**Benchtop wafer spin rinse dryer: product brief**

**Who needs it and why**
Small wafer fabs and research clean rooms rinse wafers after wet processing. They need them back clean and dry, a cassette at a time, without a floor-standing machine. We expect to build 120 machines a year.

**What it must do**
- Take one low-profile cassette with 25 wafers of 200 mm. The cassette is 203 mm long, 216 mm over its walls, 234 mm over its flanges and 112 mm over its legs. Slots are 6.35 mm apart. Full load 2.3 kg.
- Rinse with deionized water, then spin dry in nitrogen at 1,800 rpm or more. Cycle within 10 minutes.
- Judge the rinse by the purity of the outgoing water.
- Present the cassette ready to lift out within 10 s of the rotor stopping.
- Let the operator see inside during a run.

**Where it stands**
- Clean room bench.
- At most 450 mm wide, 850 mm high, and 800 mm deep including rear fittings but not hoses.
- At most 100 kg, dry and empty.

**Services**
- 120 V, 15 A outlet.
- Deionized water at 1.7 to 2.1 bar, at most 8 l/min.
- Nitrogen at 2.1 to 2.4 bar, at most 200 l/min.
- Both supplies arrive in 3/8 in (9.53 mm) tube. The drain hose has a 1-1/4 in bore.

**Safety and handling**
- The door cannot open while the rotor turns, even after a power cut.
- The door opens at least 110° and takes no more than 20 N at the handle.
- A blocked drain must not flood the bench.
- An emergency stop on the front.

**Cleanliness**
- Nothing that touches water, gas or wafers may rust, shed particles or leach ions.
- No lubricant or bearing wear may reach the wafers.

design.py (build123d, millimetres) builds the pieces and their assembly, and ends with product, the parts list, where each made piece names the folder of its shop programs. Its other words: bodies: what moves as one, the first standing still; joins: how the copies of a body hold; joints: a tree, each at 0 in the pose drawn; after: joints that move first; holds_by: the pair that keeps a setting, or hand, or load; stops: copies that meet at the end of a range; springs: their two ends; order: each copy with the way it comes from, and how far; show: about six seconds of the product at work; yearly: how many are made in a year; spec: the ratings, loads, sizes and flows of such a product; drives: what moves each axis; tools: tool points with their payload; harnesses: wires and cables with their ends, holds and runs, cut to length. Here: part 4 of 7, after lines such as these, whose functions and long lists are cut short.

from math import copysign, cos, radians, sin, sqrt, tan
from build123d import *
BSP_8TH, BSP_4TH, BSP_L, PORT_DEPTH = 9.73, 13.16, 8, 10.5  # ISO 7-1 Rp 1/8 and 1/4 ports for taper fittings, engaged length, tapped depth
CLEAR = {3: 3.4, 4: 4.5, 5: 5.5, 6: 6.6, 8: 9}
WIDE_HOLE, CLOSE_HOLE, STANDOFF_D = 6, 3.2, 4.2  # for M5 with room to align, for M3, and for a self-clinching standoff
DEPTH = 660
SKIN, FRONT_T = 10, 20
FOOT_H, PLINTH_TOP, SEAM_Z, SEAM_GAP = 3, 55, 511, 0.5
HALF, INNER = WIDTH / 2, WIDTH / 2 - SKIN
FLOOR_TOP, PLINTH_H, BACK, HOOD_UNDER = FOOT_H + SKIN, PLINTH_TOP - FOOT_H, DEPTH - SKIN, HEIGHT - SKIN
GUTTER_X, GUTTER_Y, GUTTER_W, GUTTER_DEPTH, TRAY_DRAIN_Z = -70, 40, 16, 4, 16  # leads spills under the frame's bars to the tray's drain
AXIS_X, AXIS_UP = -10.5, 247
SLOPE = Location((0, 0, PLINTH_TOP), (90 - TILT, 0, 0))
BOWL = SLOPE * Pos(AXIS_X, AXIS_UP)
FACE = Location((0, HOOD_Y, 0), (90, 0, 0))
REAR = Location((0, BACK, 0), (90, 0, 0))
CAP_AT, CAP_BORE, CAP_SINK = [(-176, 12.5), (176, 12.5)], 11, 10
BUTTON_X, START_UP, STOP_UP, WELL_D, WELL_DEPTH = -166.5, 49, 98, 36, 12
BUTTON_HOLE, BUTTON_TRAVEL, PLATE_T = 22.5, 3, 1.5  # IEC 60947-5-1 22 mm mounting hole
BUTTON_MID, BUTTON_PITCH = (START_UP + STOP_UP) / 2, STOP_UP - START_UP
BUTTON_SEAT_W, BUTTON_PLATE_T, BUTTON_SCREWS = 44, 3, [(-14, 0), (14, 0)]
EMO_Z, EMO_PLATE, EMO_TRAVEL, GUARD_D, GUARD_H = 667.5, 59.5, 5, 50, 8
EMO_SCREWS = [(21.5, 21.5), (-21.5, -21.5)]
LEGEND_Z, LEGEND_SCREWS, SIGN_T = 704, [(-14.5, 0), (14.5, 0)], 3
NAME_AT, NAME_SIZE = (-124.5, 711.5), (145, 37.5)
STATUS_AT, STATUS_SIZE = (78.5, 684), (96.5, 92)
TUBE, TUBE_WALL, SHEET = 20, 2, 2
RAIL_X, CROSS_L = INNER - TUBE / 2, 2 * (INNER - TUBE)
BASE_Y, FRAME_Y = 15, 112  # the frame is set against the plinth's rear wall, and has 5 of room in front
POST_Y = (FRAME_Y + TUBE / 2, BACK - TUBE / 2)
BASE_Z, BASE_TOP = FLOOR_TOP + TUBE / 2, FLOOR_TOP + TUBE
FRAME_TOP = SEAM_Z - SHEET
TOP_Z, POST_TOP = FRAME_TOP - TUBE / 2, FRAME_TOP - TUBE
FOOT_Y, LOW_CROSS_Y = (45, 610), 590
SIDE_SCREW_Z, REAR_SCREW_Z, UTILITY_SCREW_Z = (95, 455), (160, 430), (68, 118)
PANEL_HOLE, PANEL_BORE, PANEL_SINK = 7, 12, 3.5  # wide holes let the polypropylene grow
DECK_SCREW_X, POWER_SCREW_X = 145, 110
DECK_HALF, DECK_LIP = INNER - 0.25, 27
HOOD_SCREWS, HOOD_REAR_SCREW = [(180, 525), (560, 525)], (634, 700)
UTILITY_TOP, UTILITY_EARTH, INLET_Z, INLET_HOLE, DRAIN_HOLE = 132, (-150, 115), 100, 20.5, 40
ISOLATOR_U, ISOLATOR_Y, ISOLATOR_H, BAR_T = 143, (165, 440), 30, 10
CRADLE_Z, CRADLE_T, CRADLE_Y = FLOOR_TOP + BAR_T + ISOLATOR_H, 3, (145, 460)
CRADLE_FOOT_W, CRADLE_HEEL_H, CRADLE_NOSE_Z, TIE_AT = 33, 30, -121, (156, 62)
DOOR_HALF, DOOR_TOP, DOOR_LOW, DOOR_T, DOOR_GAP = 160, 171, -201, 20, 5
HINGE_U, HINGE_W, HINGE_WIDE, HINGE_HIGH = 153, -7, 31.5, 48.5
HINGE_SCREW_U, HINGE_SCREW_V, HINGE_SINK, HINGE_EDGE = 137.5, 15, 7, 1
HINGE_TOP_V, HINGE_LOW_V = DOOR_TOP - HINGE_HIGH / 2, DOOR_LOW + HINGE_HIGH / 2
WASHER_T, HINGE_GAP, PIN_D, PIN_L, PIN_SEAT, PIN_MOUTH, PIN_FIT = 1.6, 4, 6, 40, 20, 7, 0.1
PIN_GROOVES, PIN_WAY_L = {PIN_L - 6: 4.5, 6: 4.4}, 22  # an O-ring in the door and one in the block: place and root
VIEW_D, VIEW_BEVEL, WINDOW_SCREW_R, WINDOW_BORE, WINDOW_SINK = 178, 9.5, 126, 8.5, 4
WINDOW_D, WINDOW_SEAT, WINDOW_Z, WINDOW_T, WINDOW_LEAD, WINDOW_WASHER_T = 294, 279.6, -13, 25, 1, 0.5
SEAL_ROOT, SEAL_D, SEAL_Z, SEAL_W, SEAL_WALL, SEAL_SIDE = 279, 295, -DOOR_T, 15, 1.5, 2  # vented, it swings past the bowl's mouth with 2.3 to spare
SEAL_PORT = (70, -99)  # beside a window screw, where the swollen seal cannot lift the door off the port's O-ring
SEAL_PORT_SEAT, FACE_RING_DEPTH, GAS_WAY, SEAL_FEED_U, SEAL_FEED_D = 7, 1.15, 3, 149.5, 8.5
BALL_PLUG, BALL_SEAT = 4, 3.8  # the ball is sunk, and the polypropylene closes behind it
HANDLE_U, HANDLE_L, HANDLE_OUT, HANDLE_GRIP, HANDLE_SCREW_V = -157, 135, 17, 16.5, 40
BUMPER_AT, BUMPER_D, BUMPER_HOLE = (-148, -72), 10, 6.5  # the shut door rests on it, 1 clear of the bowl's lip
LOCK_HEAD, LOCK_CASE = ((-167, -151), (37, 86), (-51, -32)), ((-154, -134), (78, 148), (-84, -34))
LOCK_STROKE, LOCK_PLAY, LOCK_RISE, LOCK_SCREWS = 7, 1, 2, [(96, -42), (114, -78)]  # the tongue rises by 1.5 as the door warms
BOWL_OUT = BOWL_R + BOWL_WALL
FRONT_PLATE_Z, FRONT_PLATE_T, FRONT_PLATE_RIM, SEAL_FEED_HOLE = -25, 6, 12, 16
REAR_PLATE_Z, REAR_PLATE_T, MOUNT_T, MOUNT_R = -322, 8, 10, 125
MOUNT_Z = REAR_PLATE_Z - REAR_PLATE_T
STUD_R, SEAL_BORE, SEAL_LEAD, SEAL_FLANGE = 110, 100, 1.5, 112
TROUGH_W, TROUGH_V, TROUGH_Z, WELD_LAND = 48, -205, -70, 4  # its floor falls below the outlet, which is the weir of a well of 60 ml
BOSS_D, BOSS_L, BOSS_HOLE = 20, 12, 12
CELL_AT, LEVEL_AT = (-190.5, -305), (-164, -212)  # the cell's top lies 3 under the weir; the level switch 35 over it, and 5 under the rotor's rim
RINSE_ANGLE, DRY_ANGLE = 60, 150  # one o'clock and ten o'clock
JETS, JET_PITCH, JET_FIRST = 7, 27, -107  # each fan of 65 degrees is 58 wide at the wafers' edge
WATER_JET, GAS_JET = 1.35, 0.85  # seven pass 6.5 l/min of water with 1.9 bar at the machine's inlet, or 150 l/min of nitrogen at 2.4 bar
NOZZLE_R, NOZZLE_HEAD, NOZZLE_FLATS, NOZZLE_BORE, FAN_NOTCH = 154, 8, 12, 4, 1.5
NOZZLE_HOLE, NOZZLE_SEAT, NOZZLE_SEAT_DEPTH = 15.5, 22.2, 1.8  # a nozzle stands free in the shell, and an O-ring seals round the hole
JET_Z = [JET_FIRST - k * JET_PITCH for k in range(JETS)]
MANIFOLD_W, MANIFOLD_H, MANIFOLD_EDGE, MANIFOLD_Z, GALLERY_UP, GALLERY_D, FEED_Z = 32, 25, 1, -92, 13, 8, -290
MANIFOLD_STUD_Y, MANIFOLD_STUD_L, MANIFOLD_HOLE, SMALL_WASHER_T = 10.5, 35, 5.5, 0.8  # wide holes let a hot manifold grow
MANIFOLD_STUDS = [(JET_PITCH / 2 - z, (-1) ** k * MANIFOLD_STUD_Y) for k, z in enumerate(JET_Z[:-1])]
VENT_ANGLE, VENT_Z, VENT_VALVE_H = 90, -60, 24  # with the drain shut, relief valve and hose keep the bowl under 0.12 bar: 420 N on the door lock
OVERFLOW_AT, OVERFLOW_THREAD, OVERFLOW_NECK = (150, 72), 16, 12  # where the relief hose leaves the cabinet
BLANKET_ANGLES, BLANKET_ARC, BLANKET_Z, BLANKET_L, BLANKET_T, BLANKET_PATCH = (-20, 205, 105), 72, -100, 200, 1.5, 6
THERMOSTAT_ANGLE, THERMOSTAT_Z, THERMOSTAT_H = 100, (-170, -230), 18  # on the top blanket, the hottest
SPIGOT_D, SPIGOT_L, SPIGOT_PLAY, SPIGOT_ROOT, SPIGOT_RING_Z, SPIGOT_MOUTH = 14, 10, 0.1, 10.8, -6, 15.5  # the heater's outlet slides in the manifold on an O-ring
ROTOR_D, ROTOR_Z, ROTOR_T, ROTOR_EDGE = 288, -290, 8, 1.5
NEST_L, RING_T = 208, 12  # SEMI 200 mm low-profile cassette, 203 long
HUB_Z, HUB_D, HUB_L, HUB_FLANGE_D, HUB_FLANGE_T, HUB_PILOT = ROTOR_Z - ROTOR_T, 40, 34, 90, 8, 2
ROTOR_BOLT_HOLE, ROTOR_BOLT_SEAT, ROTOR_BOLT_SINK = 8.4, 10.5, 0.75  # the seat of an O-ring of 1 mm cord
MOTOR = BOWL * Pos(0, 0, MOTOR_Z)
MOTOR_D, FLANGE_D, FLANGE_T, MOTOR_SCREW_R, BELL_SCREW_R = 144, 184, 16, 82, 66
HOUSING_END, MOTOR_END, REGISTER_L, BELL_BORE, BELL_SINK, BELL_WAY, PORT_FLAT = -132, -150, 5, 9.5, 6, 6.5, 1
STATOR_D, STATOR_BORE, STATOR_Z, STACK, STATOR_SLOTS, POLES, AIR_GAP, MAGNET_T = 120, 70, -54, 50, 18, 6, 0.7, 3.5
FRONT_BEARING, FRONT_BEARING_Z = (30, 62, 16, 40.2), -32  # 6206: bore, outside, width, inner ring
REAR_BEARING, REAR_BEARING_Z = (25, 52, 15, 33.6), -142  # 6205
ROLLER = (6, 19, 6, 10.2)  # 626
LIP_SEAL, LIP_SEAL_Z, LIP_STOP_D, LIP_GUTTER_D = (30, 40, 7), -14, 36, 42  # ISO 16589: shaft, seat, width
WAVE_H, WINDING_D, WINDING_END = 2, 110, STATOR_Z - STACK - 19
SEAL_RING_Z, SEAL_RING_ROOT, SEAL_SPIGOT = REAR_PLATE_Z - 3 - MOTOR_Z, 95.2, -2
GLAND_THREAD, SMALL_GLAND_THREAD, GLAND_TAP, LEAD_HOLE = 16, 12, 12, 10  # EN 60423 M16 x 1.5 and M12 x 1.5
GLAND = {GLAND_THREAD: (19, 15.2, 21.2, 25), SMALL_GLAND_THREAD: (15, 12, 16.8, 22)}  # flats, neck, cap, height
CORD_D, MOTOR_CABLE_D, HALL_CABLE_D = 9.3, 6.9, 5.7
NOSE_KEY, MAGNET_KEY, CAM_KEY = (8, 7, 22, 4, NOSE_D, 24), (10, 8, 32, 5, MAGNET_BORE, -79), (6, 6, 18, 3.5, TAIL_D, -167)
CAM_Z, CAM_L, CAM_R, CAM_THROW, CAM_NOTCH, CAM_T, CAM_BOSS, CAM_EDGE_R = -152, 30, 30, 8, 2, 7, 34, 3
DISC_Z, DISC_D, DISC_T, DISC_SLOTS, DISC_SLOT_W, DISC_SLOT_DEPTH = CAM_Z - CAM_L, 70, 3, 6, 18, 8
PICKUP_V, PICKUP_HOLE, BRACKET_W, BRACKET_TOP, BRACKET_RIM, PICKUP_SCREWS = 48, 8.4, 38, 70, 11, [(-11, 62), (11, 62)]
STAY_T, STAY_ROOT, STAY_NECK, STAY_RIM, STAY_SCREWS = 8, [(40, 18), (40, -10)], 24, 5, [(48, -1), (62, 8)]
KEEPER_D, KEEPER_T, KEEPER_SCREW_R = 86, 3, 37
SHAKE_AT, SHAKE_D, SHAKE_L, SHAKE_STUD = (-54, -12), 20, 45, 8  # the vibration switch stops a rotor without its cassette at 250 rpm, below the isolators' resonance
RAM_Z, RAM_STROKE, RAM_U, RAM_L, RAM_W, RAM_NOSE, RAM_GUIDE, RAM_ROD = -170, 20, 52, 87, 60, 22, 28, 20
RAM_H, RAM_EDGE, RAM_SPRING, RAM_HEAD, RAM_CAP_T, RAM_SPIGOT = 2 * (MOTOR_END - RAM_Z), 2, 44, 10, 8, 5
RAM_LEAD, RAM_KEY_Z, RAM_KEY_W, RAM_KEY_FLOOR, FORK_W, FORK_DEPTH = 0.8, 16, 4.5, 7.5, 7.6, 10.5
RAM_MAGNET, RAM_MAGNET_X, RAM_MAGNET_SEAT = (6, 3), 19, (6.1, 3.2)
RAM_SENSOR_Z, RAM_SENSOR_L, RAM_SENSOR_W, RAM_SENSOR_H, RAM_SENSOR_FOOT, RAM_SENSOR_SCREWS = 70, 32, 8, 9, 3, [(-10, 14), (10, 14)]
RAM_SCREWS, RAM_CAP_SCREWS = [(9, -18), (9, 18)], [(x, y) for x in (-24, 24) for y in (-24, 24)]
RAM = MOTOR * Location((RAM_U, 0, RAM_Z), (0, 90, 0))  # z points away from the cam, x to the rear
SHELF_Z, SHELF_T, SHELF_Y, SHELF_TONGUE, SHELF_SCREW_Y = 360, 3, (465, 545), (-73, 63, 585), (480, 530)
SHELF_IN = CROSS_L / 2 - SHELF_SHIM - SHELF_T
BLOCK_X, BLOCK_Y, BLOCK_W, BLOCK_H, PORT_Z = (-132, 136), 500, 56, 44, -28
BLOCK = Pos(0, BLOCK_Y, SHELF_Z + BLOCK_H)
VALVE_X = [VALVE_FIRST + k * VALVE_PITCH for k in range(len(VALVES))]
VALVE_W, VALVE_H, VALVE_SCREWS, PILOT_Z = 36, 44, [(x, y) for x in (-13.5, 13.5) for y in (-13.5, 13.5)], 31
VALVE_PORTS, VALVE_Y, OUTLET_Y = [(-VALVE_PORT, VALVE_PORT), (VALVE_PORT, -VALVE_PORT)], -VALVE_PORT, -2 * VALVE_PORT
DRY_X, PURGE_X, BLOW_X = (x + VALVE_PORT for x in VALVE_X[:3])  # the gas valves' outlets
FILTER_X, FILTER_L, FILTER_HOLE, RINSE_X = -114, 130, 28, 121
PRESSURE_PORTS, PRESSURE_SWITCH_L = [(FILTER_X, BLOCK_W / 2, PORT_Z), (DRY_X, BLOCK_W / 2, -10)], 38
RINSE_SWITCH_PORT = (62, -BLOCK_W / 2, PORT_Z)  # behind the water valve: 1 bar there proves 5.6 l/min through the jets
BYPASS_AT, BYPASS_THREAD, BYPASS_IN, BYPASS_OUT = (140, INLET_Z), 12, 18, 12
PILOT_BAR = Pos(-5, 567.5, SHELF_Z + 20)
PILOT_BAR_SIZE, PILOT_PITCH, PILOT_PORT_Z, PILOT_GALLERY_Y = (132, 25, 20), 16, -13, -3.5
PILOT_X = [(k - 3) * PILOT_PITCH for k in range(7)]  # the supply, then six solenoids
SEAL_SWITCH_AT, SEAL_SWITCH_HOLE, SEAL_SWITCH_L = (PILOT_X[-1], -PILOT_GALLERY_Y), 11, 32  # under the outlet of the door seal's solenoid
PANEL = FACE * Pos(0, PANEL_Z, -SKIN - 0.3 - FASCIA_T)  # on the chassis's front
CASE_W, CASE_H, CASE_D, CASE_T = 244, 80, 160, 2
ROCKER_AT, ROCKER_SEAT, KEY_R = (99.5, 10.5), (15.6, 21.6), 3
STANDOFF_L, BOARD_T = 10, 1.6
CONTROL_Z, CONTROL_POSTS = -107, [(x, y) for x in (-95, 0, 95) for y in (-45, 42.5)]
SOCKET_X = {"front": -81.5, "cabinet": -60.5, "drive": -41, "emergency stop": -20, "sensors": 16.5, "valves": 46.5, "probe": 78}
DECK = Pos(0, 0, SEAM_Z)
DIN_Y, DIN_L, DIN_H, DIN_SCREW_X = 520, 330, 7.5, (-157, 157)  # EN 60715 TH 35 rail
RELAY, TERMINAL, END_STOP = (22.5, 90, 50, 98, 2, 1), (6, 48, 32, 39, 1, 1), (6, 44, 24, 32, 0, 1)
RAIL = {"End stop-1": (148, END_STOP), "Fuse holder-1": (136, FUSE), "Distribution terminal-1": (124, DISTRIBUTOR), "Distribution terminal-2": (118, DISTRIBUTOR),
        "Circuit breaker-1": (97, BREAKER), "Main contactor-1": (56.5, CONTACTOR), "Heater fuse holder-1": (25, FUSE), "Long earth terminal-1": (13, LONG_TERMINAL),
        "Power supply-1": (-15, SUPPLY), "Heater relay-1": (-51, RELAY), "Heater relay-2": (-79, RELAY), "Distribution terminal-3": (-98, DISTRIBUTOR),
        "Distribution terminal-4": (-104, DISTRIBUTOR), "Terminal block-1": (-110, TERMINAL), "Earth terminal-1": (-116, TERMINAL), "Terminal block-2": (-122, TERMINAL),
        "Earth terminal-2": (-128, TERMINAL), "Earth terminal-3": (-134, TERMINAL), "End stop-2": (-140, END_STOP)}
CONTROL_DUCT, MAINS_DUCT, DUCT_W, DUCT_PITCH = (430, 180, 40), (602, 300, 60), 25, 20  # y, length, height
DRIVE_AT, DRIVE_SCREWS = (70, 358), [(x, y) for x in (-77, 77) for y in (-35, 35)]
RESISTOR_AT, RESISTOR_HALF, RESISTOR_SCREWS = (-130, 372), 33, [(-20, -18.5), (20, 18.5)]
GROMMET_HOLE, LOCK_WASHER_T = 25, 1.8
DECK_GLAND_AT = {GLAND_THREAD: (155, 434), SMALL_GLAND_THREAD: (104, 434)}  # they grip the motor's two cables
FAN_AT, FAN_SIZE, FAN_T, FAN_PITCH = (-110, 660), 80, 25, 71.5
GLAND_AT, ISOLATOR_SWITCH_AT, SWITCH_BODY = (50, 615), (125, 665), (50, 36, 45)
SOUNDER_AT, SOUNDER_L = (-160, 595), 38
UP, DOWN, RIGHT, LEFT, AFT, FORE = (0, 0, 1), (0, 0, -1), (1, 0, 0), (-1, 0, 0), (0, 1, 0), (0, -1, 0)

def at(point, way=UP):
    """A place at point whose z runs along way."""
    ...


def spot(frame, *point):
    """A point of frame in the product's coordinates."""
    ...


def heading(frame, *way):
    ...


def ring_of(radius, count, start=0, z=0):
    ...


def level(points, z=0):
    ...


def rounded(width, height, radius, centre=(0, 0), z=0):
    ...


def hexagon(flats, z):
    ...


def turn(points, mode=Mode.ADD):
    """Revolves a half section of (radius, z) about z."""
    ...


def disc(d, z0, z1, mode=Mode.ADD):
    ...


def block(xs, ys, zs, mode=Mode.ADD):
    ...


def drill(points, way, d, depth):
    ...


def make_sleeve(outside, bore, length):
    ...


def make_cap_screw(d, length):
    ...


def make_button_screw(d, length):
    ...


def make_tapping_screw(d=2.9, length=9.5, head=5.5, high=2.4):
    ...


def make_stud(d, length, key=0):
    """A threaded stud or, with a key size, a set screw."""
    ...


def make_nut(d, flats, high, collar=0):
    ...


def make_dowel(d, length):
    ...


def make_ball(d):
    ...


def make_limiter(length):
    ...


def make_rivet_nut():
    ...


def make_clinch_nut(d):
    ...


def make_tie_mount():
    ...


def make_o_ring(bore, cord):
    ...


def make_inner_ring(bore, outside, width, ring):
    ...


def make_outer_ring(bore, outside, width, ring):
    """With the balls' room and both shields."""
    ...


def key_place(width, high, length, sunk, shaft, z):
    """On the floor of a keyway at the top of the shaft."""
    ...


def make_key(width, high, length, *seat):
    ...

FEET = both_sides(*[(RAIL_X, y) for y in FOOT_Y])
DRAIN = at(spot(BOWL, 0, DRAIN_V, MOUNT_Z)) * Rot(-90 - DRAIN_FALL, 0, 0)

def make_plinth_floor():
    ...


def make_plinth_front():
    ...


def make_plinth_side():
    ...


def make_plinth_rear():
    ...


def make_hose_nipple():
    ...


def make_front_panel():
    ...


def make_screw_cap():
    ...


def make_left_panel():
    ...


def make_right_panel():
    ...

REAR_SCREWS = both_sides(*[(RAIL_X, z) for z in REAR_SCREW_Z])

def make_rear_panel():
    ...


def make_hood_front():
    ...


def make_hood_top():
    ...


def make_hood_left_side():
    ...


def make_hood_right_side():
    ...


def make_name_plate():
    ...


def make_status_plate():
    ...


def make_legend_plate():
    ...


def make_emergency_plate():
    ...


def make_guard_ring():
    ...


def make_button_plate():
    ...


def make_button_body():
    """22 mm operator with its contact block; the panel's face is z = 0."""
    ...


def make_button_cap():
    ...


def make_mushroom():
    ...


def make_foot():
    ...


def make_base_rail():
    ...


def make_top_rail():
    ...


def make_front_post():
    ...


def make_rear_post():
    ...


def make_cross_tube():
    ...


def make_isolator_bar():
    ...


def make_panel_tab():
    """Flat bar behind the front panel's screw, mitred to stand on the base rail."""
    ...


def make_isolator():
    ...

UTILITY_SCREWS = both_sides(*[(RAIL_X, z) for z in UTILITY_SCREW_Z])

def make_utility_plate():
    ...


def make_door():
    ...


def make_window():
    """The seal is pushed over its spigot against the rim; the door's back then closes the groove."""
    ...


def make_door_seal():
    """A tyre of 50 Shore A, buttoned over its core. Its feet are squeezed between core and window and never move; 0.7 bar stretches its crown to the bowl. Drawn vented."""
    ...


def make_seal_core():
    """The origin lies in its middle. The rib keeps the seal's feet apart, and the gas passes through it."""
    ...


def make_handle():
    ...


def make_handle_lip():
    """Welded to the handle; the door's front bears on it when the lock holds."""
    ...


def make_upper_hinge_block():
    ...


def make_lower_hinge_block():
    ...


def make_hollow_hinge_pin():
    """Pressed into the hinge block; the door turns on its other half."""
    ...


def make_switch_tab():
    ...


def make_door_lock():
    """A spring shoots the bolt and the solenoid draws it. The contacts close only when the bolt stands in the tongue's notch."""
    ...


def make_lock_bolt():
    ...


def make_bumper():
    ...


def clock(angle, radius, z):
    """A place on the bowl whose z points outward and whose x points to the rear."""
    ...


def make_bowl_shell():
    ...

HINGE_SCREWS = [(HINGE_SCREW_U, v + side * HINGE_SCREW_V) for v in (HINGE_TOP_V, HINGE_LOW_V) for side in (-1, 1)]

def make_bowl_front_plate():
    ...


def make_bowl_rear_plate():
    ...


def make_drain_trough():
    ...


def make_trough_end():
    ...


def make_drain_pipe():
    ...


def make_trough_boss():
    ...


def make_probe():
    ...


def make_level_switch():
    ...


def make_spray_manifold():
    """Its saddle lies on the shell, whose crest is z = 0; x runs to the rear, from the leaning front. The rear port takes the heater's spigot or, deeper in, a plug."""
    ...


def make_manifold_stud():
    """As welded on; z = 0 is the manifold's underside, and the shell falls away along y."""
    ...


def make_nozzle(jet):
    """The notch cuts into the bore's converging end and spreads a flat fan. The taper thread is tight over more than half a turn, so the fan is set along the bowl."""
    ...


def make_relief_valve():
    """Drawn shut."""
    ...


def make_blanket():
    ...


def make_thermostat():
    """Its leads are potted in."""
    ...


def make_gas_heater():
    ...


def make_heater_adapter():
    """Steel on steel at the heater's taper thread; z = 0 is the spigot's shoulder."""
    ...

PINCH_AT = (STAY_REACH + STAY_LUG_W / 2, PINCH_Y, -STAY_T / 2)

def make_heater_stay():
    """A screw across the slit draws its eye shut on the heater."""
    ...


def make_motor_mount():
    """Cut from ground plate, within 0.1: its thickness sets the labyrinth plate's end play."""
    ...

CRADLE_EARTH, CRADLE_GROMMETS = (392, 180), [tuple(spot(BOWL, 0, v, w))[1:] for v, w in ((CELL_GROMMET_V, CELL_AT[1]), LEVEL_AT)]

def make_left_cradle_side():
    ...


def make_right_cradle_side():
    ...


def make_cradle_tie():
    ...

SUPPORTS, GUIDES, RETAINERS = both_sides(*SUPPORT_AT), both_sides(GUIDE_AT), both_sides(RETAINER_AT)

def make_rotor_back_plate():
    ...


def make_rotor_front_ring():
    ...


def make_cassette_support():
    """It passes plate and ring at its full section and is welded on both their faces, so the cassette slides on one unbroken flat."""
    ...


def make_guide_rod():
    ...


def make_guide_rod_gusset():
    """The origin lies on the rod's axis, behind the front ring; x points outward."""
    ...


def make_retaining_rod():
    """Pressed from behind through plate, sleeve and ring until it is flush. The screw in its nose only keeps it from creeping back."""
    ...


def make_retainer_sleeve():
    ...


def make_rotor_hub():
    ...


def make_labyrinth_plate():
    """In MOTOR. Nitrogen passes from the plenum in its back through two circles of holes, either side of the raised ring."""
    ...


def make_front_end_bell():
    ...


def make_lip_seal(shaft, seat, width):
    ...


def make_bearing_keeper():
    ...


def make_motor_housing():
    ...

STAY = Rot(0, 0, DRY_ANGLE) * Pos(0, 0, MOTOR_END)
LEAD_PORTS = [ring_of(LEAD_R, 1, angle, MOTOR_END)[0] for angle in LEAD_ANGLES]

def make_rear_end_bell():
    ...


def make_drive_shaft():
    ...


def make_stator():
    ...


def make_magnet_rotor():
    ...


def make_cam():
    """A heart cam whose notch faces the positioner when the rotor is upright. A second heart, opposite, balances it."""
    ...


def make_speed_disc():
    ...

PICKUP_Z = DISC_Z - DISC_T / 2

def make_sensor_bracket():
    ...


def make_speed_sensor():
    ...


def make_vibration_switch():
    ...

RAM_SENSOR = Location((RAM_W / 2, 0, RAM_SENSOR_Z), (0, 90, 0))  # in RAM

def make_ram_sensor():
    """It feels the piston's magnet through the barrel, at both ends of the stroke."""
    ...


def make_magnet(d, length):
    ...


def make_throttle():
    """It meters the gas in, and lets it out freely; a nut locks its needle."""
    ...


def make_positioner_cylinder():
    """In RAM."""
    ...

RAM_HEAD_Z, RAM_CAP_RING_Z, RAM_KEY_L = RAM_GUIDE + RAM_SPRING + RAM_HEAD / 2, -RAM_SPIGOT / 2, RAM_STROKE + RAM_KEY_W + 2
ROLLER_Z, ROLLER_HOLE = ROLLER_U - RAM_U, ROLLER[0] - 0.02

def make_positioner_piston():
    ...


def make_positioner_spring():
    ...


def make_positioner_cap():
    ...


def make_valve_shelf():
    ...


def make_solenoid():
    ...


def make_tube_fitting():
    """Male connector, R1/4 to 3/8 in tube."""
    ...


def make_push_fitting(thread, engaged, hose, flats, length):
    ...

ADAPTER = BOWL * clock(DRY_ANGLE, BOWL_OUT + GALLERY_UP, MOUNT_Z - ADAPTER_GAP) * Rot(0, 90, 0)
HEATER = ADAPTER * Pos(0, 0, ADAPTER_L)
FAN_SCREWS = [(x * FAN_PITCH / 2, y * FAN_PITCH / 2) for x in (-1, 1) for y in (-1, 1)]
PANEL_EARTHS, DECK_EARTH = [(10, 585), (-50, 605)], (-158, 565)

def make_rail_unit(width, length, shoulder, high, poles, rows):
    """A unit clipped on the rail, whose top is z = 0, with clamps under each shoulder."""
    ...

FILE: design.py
def make_fan():
    with BuildPart() as piece:
        extrude(rounded(FAN_SIZE, FAN_SIZE, 4), FAN_T)
        disc(FAN_SIZE - 4, 0, FAN_T, Mode.SUBTRACT)
        disc(32, 2, FAN_T)
        with Locations((0, 0, FAN_T / 2)), PolarLocations(27, 7):
            Box(24, 18, 1.2, rotation=(40, 0, 0))
        drill(level(FAN_SCREWS), UP, CLEAR[4], FAN_T)
    return piece.part


def make_main_switch():
    """Behind the panel; its threaded neck stands through it."""
    width, high, deep = SWITCH_BODY
    with BuildPart() as piece:
        extrude(rounded(width, high, 3), deep)
        disc(22, -SHEET - 6, 0)
    return piece.part


def make_switch_handle():
    with BuildPart() as piece:
        disc(44, 0, 9)
        extrude(rounded(10, 38, 3, z=9), 16)
        disc(22, 0, 7, Mode.SUBTRACT)
    return piece.part


def make_sounder():
    """It calls the operator at a cycle's end and at a fault; the panel's face is z = 0."""
    back = 8 - SOUNDER_L
    with BuildPart() as piece:
        turn([(0, back), (10, back), (10, -14), (11, -14), (11, 0), (14.5, 0), (14.5, 9), (13.5, 10), (0, 10)])
        drill([(0, 0, 10), *ring_of(7, 6, z=10)], DOWN, 3, 4)
        for x in (-5, 5):
            block((x - 0.4, x + 0.4), (-2.4, 2.4), (-SOUNDER_L, back))
    return piece.part


def make_gland(size, cable):
    flats, neck, cap, high = GLAND[size]
    with BuildPart() as piece:
        turn([(0, -8), (size / 2, -8), (size / 2, 0), (neck / 2, 0.5), (neck / 2, 5.5), (cap / 2, 5.5), (cap / 2, high - 6), (neck / 2, high), (0, high)])
        extrude(hexagon(flats, 0), 3.5)
        disc(cable + 0.2, -8, high, Mode.SUBTRACT)
    return piece.part


def make_grommet(sheet, bore):
    hole, lip = GROMMET_HOLE / 2, GROMMET_HOLE / 2 + 1.5
    with BuildPart() as piece:
        turn([(bore / 2, 2), (lip - 1, 2), (lip, 1), (lip, 0), (hole, 0), (hole, -sheet), (lip, -sheet), (lip, -sheet - 1), (lip - 1, -sheet - 2), (bore / 2, -sheet - 2)])
    return piece.part


# ================================================================ places
VALVE_AT = [BLOCK * Pos(x, VALVE_Y) for x in VALVE_X]
MANIFOLD_AT = [BOWL * clock(angle, BOWL_OUT, 0) for angle in (RINSE_ANGLE, DRY_ANGLE)]
STUD_AT = [place * Pos(x, y) * Rot(0, 0, 180 * (y < 0)) for place in MANIFOLD_AT for x, y in MANIFOLD_STUDS]
JET_AT = [BOWL * clock(angle, 0, z) for angle in (RINSE_ANGLE, DRY_ANGLE) for z in JET_Z]
BOSS_AT = [BOWL * at((TROUGH_W / 2, v, w), RIGHT) for v, w in (CELL_AT, LEVEL_AT)] + [BOWL * clock(VENT_ANGLE, BOWL_OUT, VENT_Z)]
BUTTON_PLATE = SLOPE * Pos(BUTTON_X, BUTTON_MID, -WELL_DEPTH)
START, STOP = (SLOPE * Pos(BUTTON_X, up, -WELL_DEPTH) for up in (START_UP, STOP_UP))
EMO = FACE * Pos(0, EMO_Z, PLATE_T)
LOW_PIN = BOWL * at((HINGE_U, DOOR_LOW + HINGE_HIGH - PIN_SEAT, HINGE_W), AFT)
TOP_PIN = BOWL * at((HINGE_U, DOOR_TOP - HINGE_HIGH + PIN_SEAT, HINGE_W), FORE)
CONTROL = PANEL * Location((0, -CASE_H / 2, CONTROL_Z), (-90, 0, 0))
HOOD_SOCKET = Pos(spot(PANEL, SOCKET_X["emergency stop"], CASE_H / 2 + PLATE_T, -CASE_D / 2))
DIN = DECK * Pos(0, DIN_Y, DIN_H)
PILOT_PORTS = [PILOT_BAR * at((x, PILOT_BAR_SIZE[1] / 2, PILOT_PORT_Z), AFT) for x in PILOT_X]
THROTTLE, RINSE_SWITCH = RAM * Pos(0, 0, RAM_L + RAM_CAP_T), BLOCK * at(RINSE_SWITCH_PORT, FORE)
PIPE_PORTS = [valve * at((0, -VALVE_W / 2, PILOT_Z), FORE) for valve in VALVE_AT] + [BLOCK * Pos(FILTER_X, 0, 0), BOWL * at((SEAL_FEED_U, HINGE_LOW_V, FRONT_PLATE_Z), DOWN)]
PRESSURE_SWITCHES = [BLOCK * at(port, AFT) for port in PRESSURE_PORTS]
SEAL_SWITCH, SHAKE_SWITCH = PILOT_BAR * at((*SEAL_SWITCH_AT, -PILOT_BAR_SIZE[2]), DOWN), MOTOR * at((*SHAKE_AT, MOTOR_END), DOWN)
PURGE_PORTS = [BLOCK * at((PURGE_X, -BLOCK_W / 2, PORT_Z), FORE), MOTOR * at((0, FLANGE_D / 2 - PORT_FLAT, -FLANGE_T / 2), AFT)]
BYPASS_PORTS = [BLOCK * Plane(origin=(BLOCK_X[1], -OUTLET_Y, PORT_Z), x_dir=AFT, z_dir=RIGHT).location, REAR * at((*BYPASS_AT, -SHEET), DOWN)]
PILOT_FITTING, PIPE_FITTING, PURGE_FITTING = (5, 4, 4, 8, 16), (BSP_8TH, BSP_L, 4, 11, 16), (BSP_8TH, BSP_L, 6, 12, 19)
ON_RAIL = {copy: DIN * Pos(x, 0) for copy, (x, _) in RAIL.items()}
DRIVE, RESISTOR, MAIN_SWITCH = DECK * Pos(*DRIVE_AT), DECK * Pos(*RESISTOR_AT), REAR * Pos(*ISOLATOR_SWITCH_AT)
ROCKER, CORD_GLAND = PANEL * Pos(*ROCKER_AT) * Rot(0, 0, 90), REAR * at((*GLAND_AT, -SHEET), DOWN)
SOUNDER = REAR * Pos(*SOUNDER_AT, -SHEET) * Rot(180, 0, 0)
THERMOSTATS = [BOWL * clock(THERMOSTAT_ANGLE, BOWL_OUT + BLANKET_T, z) for z in THERMOSTAT_Z]
PROBE, LEVEL_SWITCH, RELIEF_VALVE = (boss * Pos(0, 0, BOSS_L) for boss in BOSS_AT)
OVERFLOW = REAR * at((*OVERFLOW_AT, -SHEET), DOWN)
TRAY_DRAIN, PICKUP = at((GUTTER_X, DEPTH, TRAY_DRAIN_Z), AFT), MOTOR * at((0, DISC_D / 2 + 1, PICKUP_Z), AFT)
CRADLE_OUT = MOUNT_R + CRADLE_T
# the face that the nuts stand on, and the sheet's thickness: for the cord, the power panel, the deck, the cradle and the utility plate
EARTH_STUDS = [*[(REAR * Pos(x, z), SHEET) for x, z in PANEL_EARTHS], (DECK * Pos(*DECK_EARTH), SHEET), (at((AXIS_X - CRADLE_OUT, *CRADLE_EARTH), LEFT), CRADLE_T),
               (REAR * Pos(*UTILITY_EARTH), SHEET)]
TIES = {  # the copy that carries the mount, its place, the way off that face, and the way the wires run
    **{f"seal line {k}": ("Right cradle side-1", (AXIS_X + CRADLE_OUT, y, 130), RIGHT, FORE) for k, y in enumerate((395, 280, 165), 1)},
    **{f"level {k}": ("Right cradle side-1", (AXIS_X + CRADLE_OUT, y, 110), RIGHT, FORE) for k, y in enumerate((415, 283), 1)},
    "sensors shelf": ("Valve shelf-1", (70, 485, SHELF_Z - SHELF_T), DOWN, AFT),
    "pickup": ("Valve shelf-1", (14, 553, SHELF_Z - SHELF_T), DOWN, RIGHT),
    "gas 1": ("Valve shelf-1", (-SHELF_IN, 476, 445), RIGHT, DOWN),
    "gas 2": ("Valve shelf-1", (-SHELF_IN, 535, 402), RIGHT, AFT),
    **{f"bowl {angle}": ("Bowl rear plate-1", spot(BOWL, *ring_of(139, 1, angle, MOUNT_Z)[0]), heading(BOWL, *DOWN), heading(BOWL, *ring_of(1, 1, angle + 90)[0]))
       for angle in (10, 65, 130, 170)},
    **{f"earth {k}": ("Rear post-1", (-RAIL_X, BACK - TUBE, z), FORE, DOWN) for k, z in zip(("high", "low"), (345, 215))},
    **{f"post {k}": ("Front post-1", (-RAIL_X, FRAME_Y + TUBE, z), AFT, DOWN) for k, z in enumerate((425, 325, 240), 1)},
    "post 4": ("Front post-1", (-CROSS_L / 2, POST_Y[0], 175), RIGHT, DOWN),
    **{f"probe {k}": ("Front post-2", (RAIL_X, FRAME_Y + TUBE, z), AFT, DOWN) for k, z in enumerate((452, 338, 224, 110), 1)},
    "probe 5": ("Right cradle side-1", (AXIS_X + CRADLE_OUT, 249, 69), RIGHT, AFT),
    **{name: ("Deck-1", (x, y, SEAM_Z), UP, AFT) for name, x, y in (
        ("front deck", -152, 228), ("probe deck", 152, 224), ("control deck", -66, 335), ("mains 1", 175, 575), ("mains 2", 175, 490), ("sounder 2", -177, 495), ("fan deck", -177, 598))},
    **{name: ("Deck-1", (x, y, SEAM_Z), UP, LEFT) for name, x, y in (("sounder 1", -140, CONTROL_DUCT[0]), ("probe plug", 118, 295))},
    "mains panel": ("Power panel-1", (DECK_HALF - SHEET, BACK - 15, 590), LEFT, DOWN),
    **{name: ("Deck-1", (x, y, FRAME_TOP), DOWN, AFT) for name, x, y in (("valves 1", 50, 345), ("valves 2", 74, 425), ("valves 3", 98, 505), ("bowl deck", -85, 418))},
    "controller": ("Controller chassis-1", spot(PANEL, SOCKET_X["emergency stop"], 27, -CASE_D), AFT, UP),
    "cover": ("Controller cover-1", spot(PANEL, SOCKET_X["emergency stop"], CASE_H / 2 + PLATE_T, 28 - CASE_D), UP, FORE),
    "sensors deck": ("Deck-1", (16, 345, FRAME_TOP), DOWN, AFT),
    **{f"bypass {k}": ("Rear post-2", (RAIL_X, BACK - TUBE, z), FORE, DOWN) for k, z in enumerate((300, 190), 1)},
    **{f"relief {k}": ("Front post-2", (CROSS_L / 2, POST_Y[0], z), LEFT, DOWN) for k, z in enumerate((385, 250, 115), 1)},
    **{f"relief {k}": ("Base rail-2", (RAIL_X, y, BASE_TOP), UP, AFT) for k, y in enumerate((225, 370, 515), 4)},
    **{name: ("Positioner cylinder-1", spot(RAM, 0, -RAM_W / 2, z), heading(RAM, *FORE), heading(RAM, *LEFT)) for name, z in (("Hall sensor cable", 50), ("Motor cable", 76))},
}
TIE_MOUNTS = {name: f"Tie mount-{k}" for k, name in enumerate(TIES, 1)}
MOTOR_GLAND, HALL_GLAND = (MOTOR * at(port, DOWN) for port in LEAD_PORTS)
MOTOR_DECK_GLAND, HALL_DECK_GLAND = (DECK * Pos(*place) for place in DECK_GLAND_AT.values())

RIVET_NUTS = [nut for k, side in ((1, -1), (2, 1)) for nut in (  # tube, place, way out
    *[(f"Base rail-{k}", (side * RAIL_X, y, FLOOR_TOP), DOWN) for y in FOOT_Y],
    *[(f"Top rail-{k}", (side * CROSS_L / 2, y, TOP_Z), (-side, 0, 0)) for y in SHELF_SCREW_Y],
    *[(f"{post} post-{k}", (side * INNER, y, z), (side, 0, 0)) for post, y in zip(("Front", "Rear"), POST_Y) for z in SIDE_SCREW_Z],
    *[(f"Rear post-{k}", (side * RAIL_X, BACK, z), AFT) for z in REAR_SCREW_Z + UTILITY_SCREW_Z],
    *[(f"Cross tube-{n}", (side * DECK_SCREW_X, y, FRAME_TOP), UP) for n, y in enumerate(POST_Y, 2)],
    ("Cross tube-3", (side * POWER_SCREW_X, BACK, TOP_Z), AFT))]

if __name__ == "__main__":
    panel_screw, small_screw, board_screw = make_button_screw(5, 12), make_button_screw(4, 8), make_button_screw(3, 8)
    bell_screw, plate_screw, lock_nut, thin_nut = make_cap_screw(5, 20), make_tapping_screw(), make_nut(8, 13, 6.8, 2.4), make_nut(8, 13, 4)
    valve_screw, solenoid_screw, window_screw = make_cap_screw(4, 55), make_cap_screw(3, 20), make_cap_screw(4, 20)
    skin_screw, rivet_nut, deck_nut, small_lock_nut = make_button_screw(5, 16), make_rivet_nut(), make_clinch_nut(4), make_nut(4, 7, 3.2, 1.8)
    button_body, button_cap, button_nut = make_button_body(), make_button_cap(), make_sleeve(28, 22, 7)
    water_nozzle, gas_nozzle, nozzle_ring, piston_ring = make_nozzle(WATER_JET), make_nozzle(GAS_JET), make_o_ring(17, 2.5), make_o_ring(46, 2)
    manifold_stud, small_washer, valve_ring = make_manifold_stud(), make_sleeve(9, 4.3, SMALL_WASHER_T), make_o_ring(9, 1.5)
    pilot_fitting, tube_fitting, grommet = make_push_fitting(*PILOT_FITTING), make_tube_fitting(), make_grommet(SHEET, 19)
    standoff, terminal, solenoid, tie_mount = make_sleeve(STANDOFF_D, 3, STANDOFF_L), make_rail_unit(*TERMINAL), make_solenoid(), make_tie_mount()

    assembly = Compound(children=[
        Pos(0, 0, FOOT_H) * make_plinth_floor(),  # Plinth floor-1
        Location((0, 0, FOOT_H), (90, 0, 0)) * make_plinth_front(),  # Plinth front-1
        *[Pos(side * HALF, DEPTH / 2, FOOT_H) * Rot(90, side * 90, 0) * make_plinth_side() for side in (-1, 1)],  # Plinth side
        Pos(0, DEPTH, FOOT_H) * Rot(90, 180, 0) * make_plinth_rear(),  # Plinth rear-1
        TRAY_DRAIN * make_hose_nipple(),  # Tray drain nipple-1
        *[at(p, DOWN) * make_foot() for p in level(FEET, FOOT_H)],  # Foot
        *[Pos(side * RAIL_X, BASE_Y, BASE_Z) * make_base_rail() for side in (-1, 1)],  # Base rail
        *[Pos(side * RAIL_X, FRAME_Y, TOP_Z) * make_top_rail() for side in (-1, 1)],  # Top rail
        *[Pos(side * RAIL_X, POST_Y[0], BASE_TOP) * Rot(0, 0, side * 90) * make_front_post() for side in (-1, 1)],  # Front post
        *[Pos(side * RAIL_X, POST_Y[1], BASE_TOP) * make_rear_post() for side in (-1, 1)],  # Rear post
        *[Pos(0, y, z) * make_cross_tube() for y, z in ((LOW_CROSS_Y, BASE_Z), (POST_Y[0], TOP_Z), (POST_Y[1], TOP_Z))],  # Cross tube
        *[Pos(0, y, FLOOR_TOP) * make_isolator_bar() for y in ISOLATOR_Y],  # Isolator bar
        *[SLOPE * Pos(p) * make_panel_tab() for p in level(CAP_AT, -FRONT_T)],  # Panel tab
        *[at(point, way) * rivet_nut for _, point, way in RIVET_NUTS],  # Rivet nut
        *[Pos(AXIS_X + side * ISOLATOR_U, y, FLOOR_TOP + BAR_T) * make_isolator() for y in ISOLATOR_Y for side in (-1, 1)],  # Isolator
        *[Pos(AXIS_X + side * ISOLATOR_U, y, CRADLE_Z + CRADLE_T) * lock_nut for y in ISOLATOR_Y for side in (-1, 1)],  # Isolator nut
        REAR * make_utility_plate(),  # Utility plate-1
        *[REAR * at(p, DOWN) * panel_screw for p in level(UTILITY_SCREWS, -SHEET)],  # Utility plate screw

        SLOPE * make_front_panel(),  # Front panel-1
        *[SLOPE * Pos(p) * make_cap_screw(6, 16) for p in level(CAP_AT, -CAP_SINK)],  # Front panel screw
        *[SLOPE * Pos(p) * make_limiter(FRONT_T - CAP_SINK) for p in level(CAP_AT, -FRONT_T)],  # Panel sleeve
        *[SLOPE * Pos(p) * make_screw_cap() for p in level(CAP_AT)],  # Screw cap
        Pos(-INNER, 0, 0) * make_left_panel(),  # Left panel-1
        Pos(INNER, 0, 0) * make_right_panel(),  # Right panel-1
        *[at((side * (HALF - PANEL_SINK), y, z), (side, 0, 0)) * skin_screw for side in (-1, 1) for y in POST_Y for z in SIDE_SCREW_Z],  # Side panel screw
        REAR * make_rear_panel(),  # Rear panel-1
        *[REAR * at(p, DOWN) * skin_screw for p in level(REAR_SCREWS, PANEL_SINK - SKIN)],  # Rear panel screw
        BUTTON_PLATE * make_button_plate(),  # Button plate-1
        *[BUTTON_PLATE * at(p, DOWN) * plate_screw for p in level(BUTTON_SCREWS, -BUTTON_PLATE_T)],  # Button plate screw
        START * button_body,  # Start button body-1
        START * button_cap,  # Start button cap-1
        STOP * button_body,  # Stop button body-1
        STOP * button_cap,  # Stop button cap-1
        *[place * at((0, 0, -plate), DOWN) * button_nut for place, plate in ((START, BUTTON_PLATE_T), (STOP, BUTTON_PLATE_T), (EMO, PLATE_T))],  # Button ring nut

        FACE * make_hood_front(),  # Hood front-1
        Pos(0, 0, HOOD_UNDER) * make_hood_top(),  # Hood top-1
        Pos(-INNER, 0, 0) * make_hood_left_side(),  # Hood left side-1
        Pos(INNER, 0, 0) * make_hood_right_side(),  # Hood right side-1
        *[at((side * (HALF - PANEL_SINK), y, z), (side, 0, 0)) * panel_screw for side in (-1, 1) for y, z in (*HOOD_SCREWS, HOOD_REAR_SCREW)],  # Hood screw
        FACE * Pos(*NAME_AT) * make_name_plate(),  # Name plate-1
        FACE * Pos(*STATUS_AT) * make_status_plate(),  # Status plate-1
        FACE * Pos(0, LEGEND_Z) * make_legend_plate(),  # Legend plate-1
        *[FACE * Pos(x, LEGEND_Z + y, SIGN_T) * plate_screw for x, y in LEGEND_SCREWS],  # Legend screw
        FACE * Pos(0, EMO_Z) * make_emergency_plate(),  # Emergency plate-1
        EMO * make_guard_ring(),  # Guard ring-1
        *[EMO * Pos(x, y) * plate_screw for x, y in EMO_SCREWS],  # Emergency plate screw
        EMO * button_body,  # Emergency stop body-1
        EMO * make_mushroom(),  # Emergency stop button-1

        Pos(AXIS_X - MOUNT_R, 0, 0) * make_left_cradle_side(),  # Left cradle side-1
        Pos(AXIS_X + MOUNT_R, 0, 0) * make_right_cradle_side(),  # Right cradle side-1
        Pos(AXIS_X, *TIE_AT) * make_cradle_tie(),  # Cradle tie-1
        *[at((AXIS_X + CRADLE_OUT, y, z), RIGHT) * make_grommet(CRADLE_T, 16) for y, z in CRADLE_GROMMETS],  # Cradle grommet
        *[Plane(point, Vector(along).cross(Vector(way)), way).location * tie_mount for _, point, way, along in TIES.values()],  # Tie mount
        BOWL * Pos(0, 0, MOUNT_Z) * make_motor_mount(),  # Motor mount-1
        BOWL * make_bowl_shell(),  # Bowl shell-1
        BOWL * Pos(0, 0, FRONT_PLATE_Z) * make_bowl_front_plate(),  # Bowl front plate-1
        BOWL * Pos(0, 0, REAR_PLATE_Z) * make_bowl_rear_plate(),  # Bowl rear plate-1
        *[BOWL * Pos(p) * make_stud(8, 22) for p in ring_of(STUD_R, 4, 45, MOUNT_Z)],  # Bowl stud
        *[MOTOR * at(p, DOWN) * make_sleeve(16, 8.4, WASHER_T) for p in ring_of(STUD_R, 4, 45)],  # Bowl washer
        *[MOTOR * at(p, DOWN) * lock_nut for p in ring_of(STUD_R, 4, 45, -WASHER_T)],  # Bowl nut
        BOWL * make_drain_trough(),  # Drain trough-1
        BOWL * Pos(0, 0, TROUGH_Z) * make_trough_end(),  # Trough end-1
        DRAIN * make_drain_pipe(),  # Drain pipe-1
        *[place * make_trough_boss() for place in BOSS_AT[:2]],  # Trough boss
        BOSS_AT[2] * make_trough_boss(),  # Vent boss-1
        RELIEF_VALVE * make_relief_valve(),  # Relief valve-1
        PROBE * make_probe(),  # Resistivity probe-1
        LEVEL_SWITCH * make_level_switch(),  # Level switch-1
        *[place * make_spray_manifold() for place in MANIFOLD_AT],  # Spray manifold
        *[place * manifold_stud for place in STUD_AT],  # Manifold stud
        *[place * Pos(0, 0, MANIFOLD_H) * small_washer for place in STUD_AT],  # Manifold washer
        *[place * Pos(0, 0, MANIFOLD_H + SMALL_WASHER_T) * small_lock_nut for place in STUD_AT],  # Manifold nut
        *[place * Pos(0, 0, NOZZLE_R) * Rot(180, 0, 0) * water_nozzle for place in JET_AT[:JETS]],  # Nozzle
        *[place * Pos(0, 0, NOZZLE_R) * Rot(180, 0, 0) * gas_nozzle for place in JET_AT[JETS:]],  # Gas nozzle
        *[place * Pos(0, 0, BOWL_OUT + NOZZLE_SEAT_DEPTH / 2 - 0.1) * nozzle_ring for place in JET_AT],  # Nozzle O-ring
        *[BOWL * Rot(0, 0, angle) * Pos(0, 0, BLANKET_Z) * make_blanket() for angle in BLANKET_ANGLES],  # Blanket heater
        THERMOSTATS[0] * make_thermostat(),  # Bowl thermostat-1
        THERMOSTATS[1] * make_thermostat(),  # Bowl thermal cut-out-1
        HEATER * make_gas_heater(),  # Nitrogen heater-1
        ADAPTER * make_heater_adapter(),  # Heater adapter-1
        ADAPTER * Pos(0, 0, SPIGOT_RING_Z) * make_o_ring(10.5, 2),  # Heater adapter O-ring-1
        MOTOR * STAY * make_heater_stay(),  # Heater stay-1
        MOTOR * STAY * at(PINCH_AT, RIGHT) * make_cap_screw(4, 16),  # Heater clamp screw, thread lock-1
        *[MOTOR * STAY * at(p, DOWN) * skin_screw for p in level(STAY_SCREWS, -STAY_T)],  # Heater stay screw, thread lock
        BOWL * make_switch_tab(),  # Switch tab-1
        BOWL * make_door_lock(),  # Door lock-1
        BOWL * make_lock_bolt(),  # Door lock bolt-1
        *[BOWL * at((LOCK_CASE[0][0], v, w), LEFT) * make_cap_screw(4, 25) for v, w in LOCK_SCREWS],  # Door lock screw, locking patch
        BOWL * Pos(*BUMPER_AT, FRONT_PLATE_Z) * make_bumper(),  # Door bumper-1

        BOWL * make_door(),  # Door-1
        BOWL * Pos(0, 0, WINDOW_Z) * make_window(),  # Window-1
        BOWL * Pos(0, 0, SEAL_Z) * make_door_seal(),  # Door seal-1
        BOWL * Pos(0, 0, SEAL_Z - SEAL_W / 2) * make_seal_core(),  # Seal core-1
        BOWL * Pos(*SEAL_PORT, WINDOW_Z - 0.6) * make_o_ring(4, 1.5),  # Seal port O-ring-1
        *[BOWL * Pos(p) * window_screw for p in ring_of(WINDOW_SCREW_R, 6, z=-WINDOW_SINK)],  # Window screw
        *[BOWL * at(p, DOWN) * make_sleeve(8, 4.3, WINDOW_WASHER_T) for p in ring_of(WINDOW_SCREW_R, 6, z=-WINDOW_SINK)],  # Window washer
        BOWL * Pos(DOOR_HALF - BALL_PLUG / 2 - 0.5, SEAL_PORT[1], HINGE_W) * make_ball(BALL_PLUG),  # Gas way plug-1
        BOWL * make_handle(),  # Handle-1
        BOWL * make_handle_lip(),  # Handle lip-1
        *[BOWL * at((HANDLE_U - SHEET, side * HANDLE_SCREW_V, HINGE_W), LEFT) * make_button_screw(4, 12) for side in (-1, 1)],  # Handle screw, locking patch
        BOWL * Pos(HINGE_U, HINGE_TOP_V) * make_upper_hinge_block(),  # Upper hinge block-1
        BOWL * Pos(HINGE_U, HINGE_LOW_V) * make_lower_hinge_block(),  # Lower hinge block-1
        *[BOWL * Pos(p) * make_cap_screw(6, 25) for p in level(HINGE_SCREWS, -HINGE_SINK)],  # Hinge screw, locking patch
        *[BOWL * Pos(p) * make_limiter(-FRONT_PLATE_Z - HINGE_SINK) for p in level(HINGE_SCREWS, FRONT_PLATE_Z)],  # Hinge sleeve
        TOP_PIN * make_dowel(PIN_D, PIN_L),  # Hinge pin-1
        LOW_PIN * make_hollow_hinge_pin(),  # Hollow hinge pin-1
        *[LOW_PIN * Pos(0, 0, z) * make_o_ring(4.3, 1) for z in PIN_GROOVES],  # Hinge pin O-ring
        LOW_PIN * Pos(0, 0, PIN_SEAT) * make_sleeve(12, 6.4, WASHER_T),  # Thrust washer-1

        BOWL * Pos(0, 0, ROTOR_Z) * make_rotor_back_plate(),  # Rotor back plate-1
        BOWL * Pos(0, 0, ROTOR_Z + NEST_L) * make_rotor_front_ring(),  # Rotor front ring-1
        BOWL * Pos(0, 0, HUB_Z) * make_rotor_hub(),  # Rotor hub-1
        *[BOWL * Pos(p) * make_cassette_support() for p in level(SUPPORTS, ROTOR_Z)],  # Cassette support
        *[BOWL * Pos(p) * make_guide_rod() for p in level(GUIDES, ROTOR_Z)],  # Guide rod
        *[BOWL * Plane((u, v, ROTOR_Z + NEST_L), (u, v, 0), UP).location * make_guide_rod_gusset() for u, v in GUIDES],  # Guide rod gusset
        *[BOWL * Pos(p) * make_retaining_rod() for p in level(RETAINERS, ROTOR_Z)],  # Retaining rod
        *[BOWL * Pos(p) * make_retainer_sleeve() for p in level(RETAINERS, ROTOR_Z)],  # Retainer sleeve
        *[BOWL * Pos(p) * make_button_screw(5, 8) for p in level(RETAINERS, ROTOR_Z + NEST_L + RING_T)],  # Retainer screw, locking patch
        BOWL * Pos(0, 0, ROTOR_Z) * make_button_screw(8, 25),  # Rotor bolt, locking patch-1
        BOWL * Pos(0, 0, ROTOR_Z - ROTOR_BOLT_SINK / 2) * make_o_ring(8, 1),  # Rotor bolt O-ring-1
        MOTOR * make_labyrinth_plate(),  # Labyrinth plate-1
        MOTOR * Pos(0, 0, SEAL_RING_Z) * make_o_ring(95, 3),  # Labyrinth plate O-ring-1

        MOTOR * make_front_end_bell(),  # Front end bell-1
        MOTOR * Pos(0, 0, LIP_SEAL_Z) * make_lip_seal(*LIP_SEAL),  # Shaft seal-1
        MOTOR * make_motor_housing(),  # Motor housing-1
        MOTOR * make_rear_end_bell(),  # Rear end bell-1
        *[MOTOR * Pos(p) * bell_screw for p in ring_of(BELL_SCREW_R, 4, 45, -BELL_SINK)],  # Bell screw, thread lock
        *[MOTOR * at(p, DOWN) * bell_screw for p in ring_of(BELL_SCREW_R, 4, 45, MOTOR_END + BELL_SINK)],  # Bell screw, thread lock
        *[MOTOR * at(p, DOWN) * make_cap_screw(8, 25) for p in ring_of(MOTOR_SCREW_R, 4, 45, -FLANGE_T)],  # Motor screw, thread lock
        MOTOR * Pos(0, 0, STATOR_Z) * make_stator(),  # Motor stator-1
        *[place * make_gland(GLAND_THREAD, MOTOR_CABLE_D) for place in (MOTOR_GLAND, MOTOR_DECK_GLAND)],  # Motor gland
        *[place * make_gland(SMALL_GLAND_THREAD, HALL_CABLE_D) for place in (HALL_GLAND, HALL_DECK_GLAND)],  # Hall cable gland
        MOTOR * Pos(0, 0, STATOR_Z) * make_magnet_rotor(),  # Motor rotor-1
        MOTOR * make_drive_shaft(),  # Drive shaft-1
        MOTOR * key_place(*NOSE_KEY) * make_key(*NOSE_KEY),  # Hub key-1
        MOTOR * key_place(*MAGNET_KEY) * make_key(*MAGNET_KEY),  # Motor key-1
        MOTOR * key_place(*CAM_KEY) * make_key(*CAM_KEY),  # Cam key-1
        MOTOR * Pos(0, 0, FRONT_BEARING_Z) * make_inner_ring(*FRONT_BEARING),  # Front bearing inner ring-1
        MOTOR * Pos(0, 0, FRONT_BEARING_Z) * make_outer_ring(*FRONT_BEARING),  # Front bearing outer ring-1
        MOTOR * Pos(0, 0, FRONT_BEARING_Z) * make_bearing_keeper(),  # Bearing keeper-1
        *[MOTOR * at(p, DOWN) * make_button_screw(4, 12) for p in ring_of(KEEPER_SCREW_R, 4, 45, FRONT_BEARING_Z - KEEPER_T)],  # Keeper screw, thread lock
        MOTOR * Pos(0, 0, REAR_BEARING_Z) * make_inner_ring(*REAR_BEARING),  # Rear bearing inner ring-1
        MOTOR * Pos(0, 0, REAR_BEARING_Z) * make_outer_ring(*REAR_BEARING),  # Rear bearing outer ring-1
        MOTOR * Pos(0, 0, REAR_BEARING_Z - WAVE_H) * make_sleeve(51.5, 43, WAVE_H),  # Wave spring-1
        MOTOR * Pos(0, 0, CAM_Z) * make_cam(),  # Cam-1
        MOTOR * Pos(0, 0, DISC_Z) * make_speed_disc(),  # Speed disc-1
        MOTOR * at((0, 0, DISC_Z - DISC_T), DOWN) * make_cap_screw(6, 16),  # Cam screw, thread lock-1
        MOTOR * Pos(0, 0, MOTOR_END) * make_sensor_bracket(),  # Sensor bracket-1
        *[MOTOR * at(p, DOWN) * panel_screw for p in level(PICKUP_SCREWS, MOTOR_END - SHEET)],  # Sensor bracket screw, thread lock
        PICKUP * make_speed_sensor(),  # Speed sensor-1
        *[MOTOR * at((0, v, PICKUP_Z), way) * thin_nut for v, way in ((PICKUP_V, FORE), (PICKUP_V + SHEET, AFT))],  # Sensor nut
        SHAKE_SWITCH * make_vibration_switch(),  # Vibration switch-1
        RAM * make_positioner_cylinder(),  # Positioner cylinder-1
        RAM * make_positioner_piston(),  # Positioner piston-1
        RAM * Pos(0, 0, RAM_L) * make_positioner_cap(),  # Positioner cap-1
        THROTTLE * make_throttle(),  # Positioner throttle-1
        RAM * Pos(RAM_MAGNET_X, 0, RAM_HEAD_Z + RAM_HEAD / 2 - RAM_MAGNET_SEAT[1]) * make_magnet(*RAM_MAGNET),  # Positioner magnet-1
        RAM * RAM_SENSOR * make_ram_sensor(),  # Positioner sensor-1
        *[RAM * RAM_SENSOR * Pos(p) * board_screw for p in level(RAM_SENSOR_SCREWS, RAM_SENSOR_FOOT)],  # Positioner sensor screw, thread lock
        RAM * Pos(0, 0, RAM_GUIDE) * make_positioner_spring(),  # Positioner spring-1
        *[RAM * Pos(0, 0, z) * piston_ring for z in (RAM_HEAD_Z, RAM_L + RAM_CAP_RING_Z)],  # Positioner O-ring
        *[RAM * Pos(p) * make_cap_screw(4, 16) for p in level(RAM_CAP_SCREWS, RAM_L + RAM_CAP_T)],  # Positioner cap screw, thread lock
        *[RAM * at((RAM_H / 2, v, u), RIGHT) * make_cap_screw(6, 50) for u, v in RAM_SCREWS],  # Positioner screw, thread lock
        RAM * at((RAM_H / 2, 0, RAM_KEY_Z), RIGHT) * make_cap_screw(4, 12),  # Positioner guide screw, thread lock-1
        RAM * at((-9, 0, ROLLER_Z), RIGHT) * make_dowel(ROLLER[0], 18),  # Roller pin-1
        RAM * at((-ROLLER[2] / 2, 0, ROLLER_Z), RIGHT) * make_inner_ring(*ROLLER),  # Roller inner ring-1
        RAM * at((-ROLLER[2] / 2, 0, ROLLER_Z), RIGHT) * make_outer_ring(*ROLLER),  # Roller outer ring-1

        Pos(0, 0, SHELF_Z) * make_valve_shelf(),  # Valve shelf-1
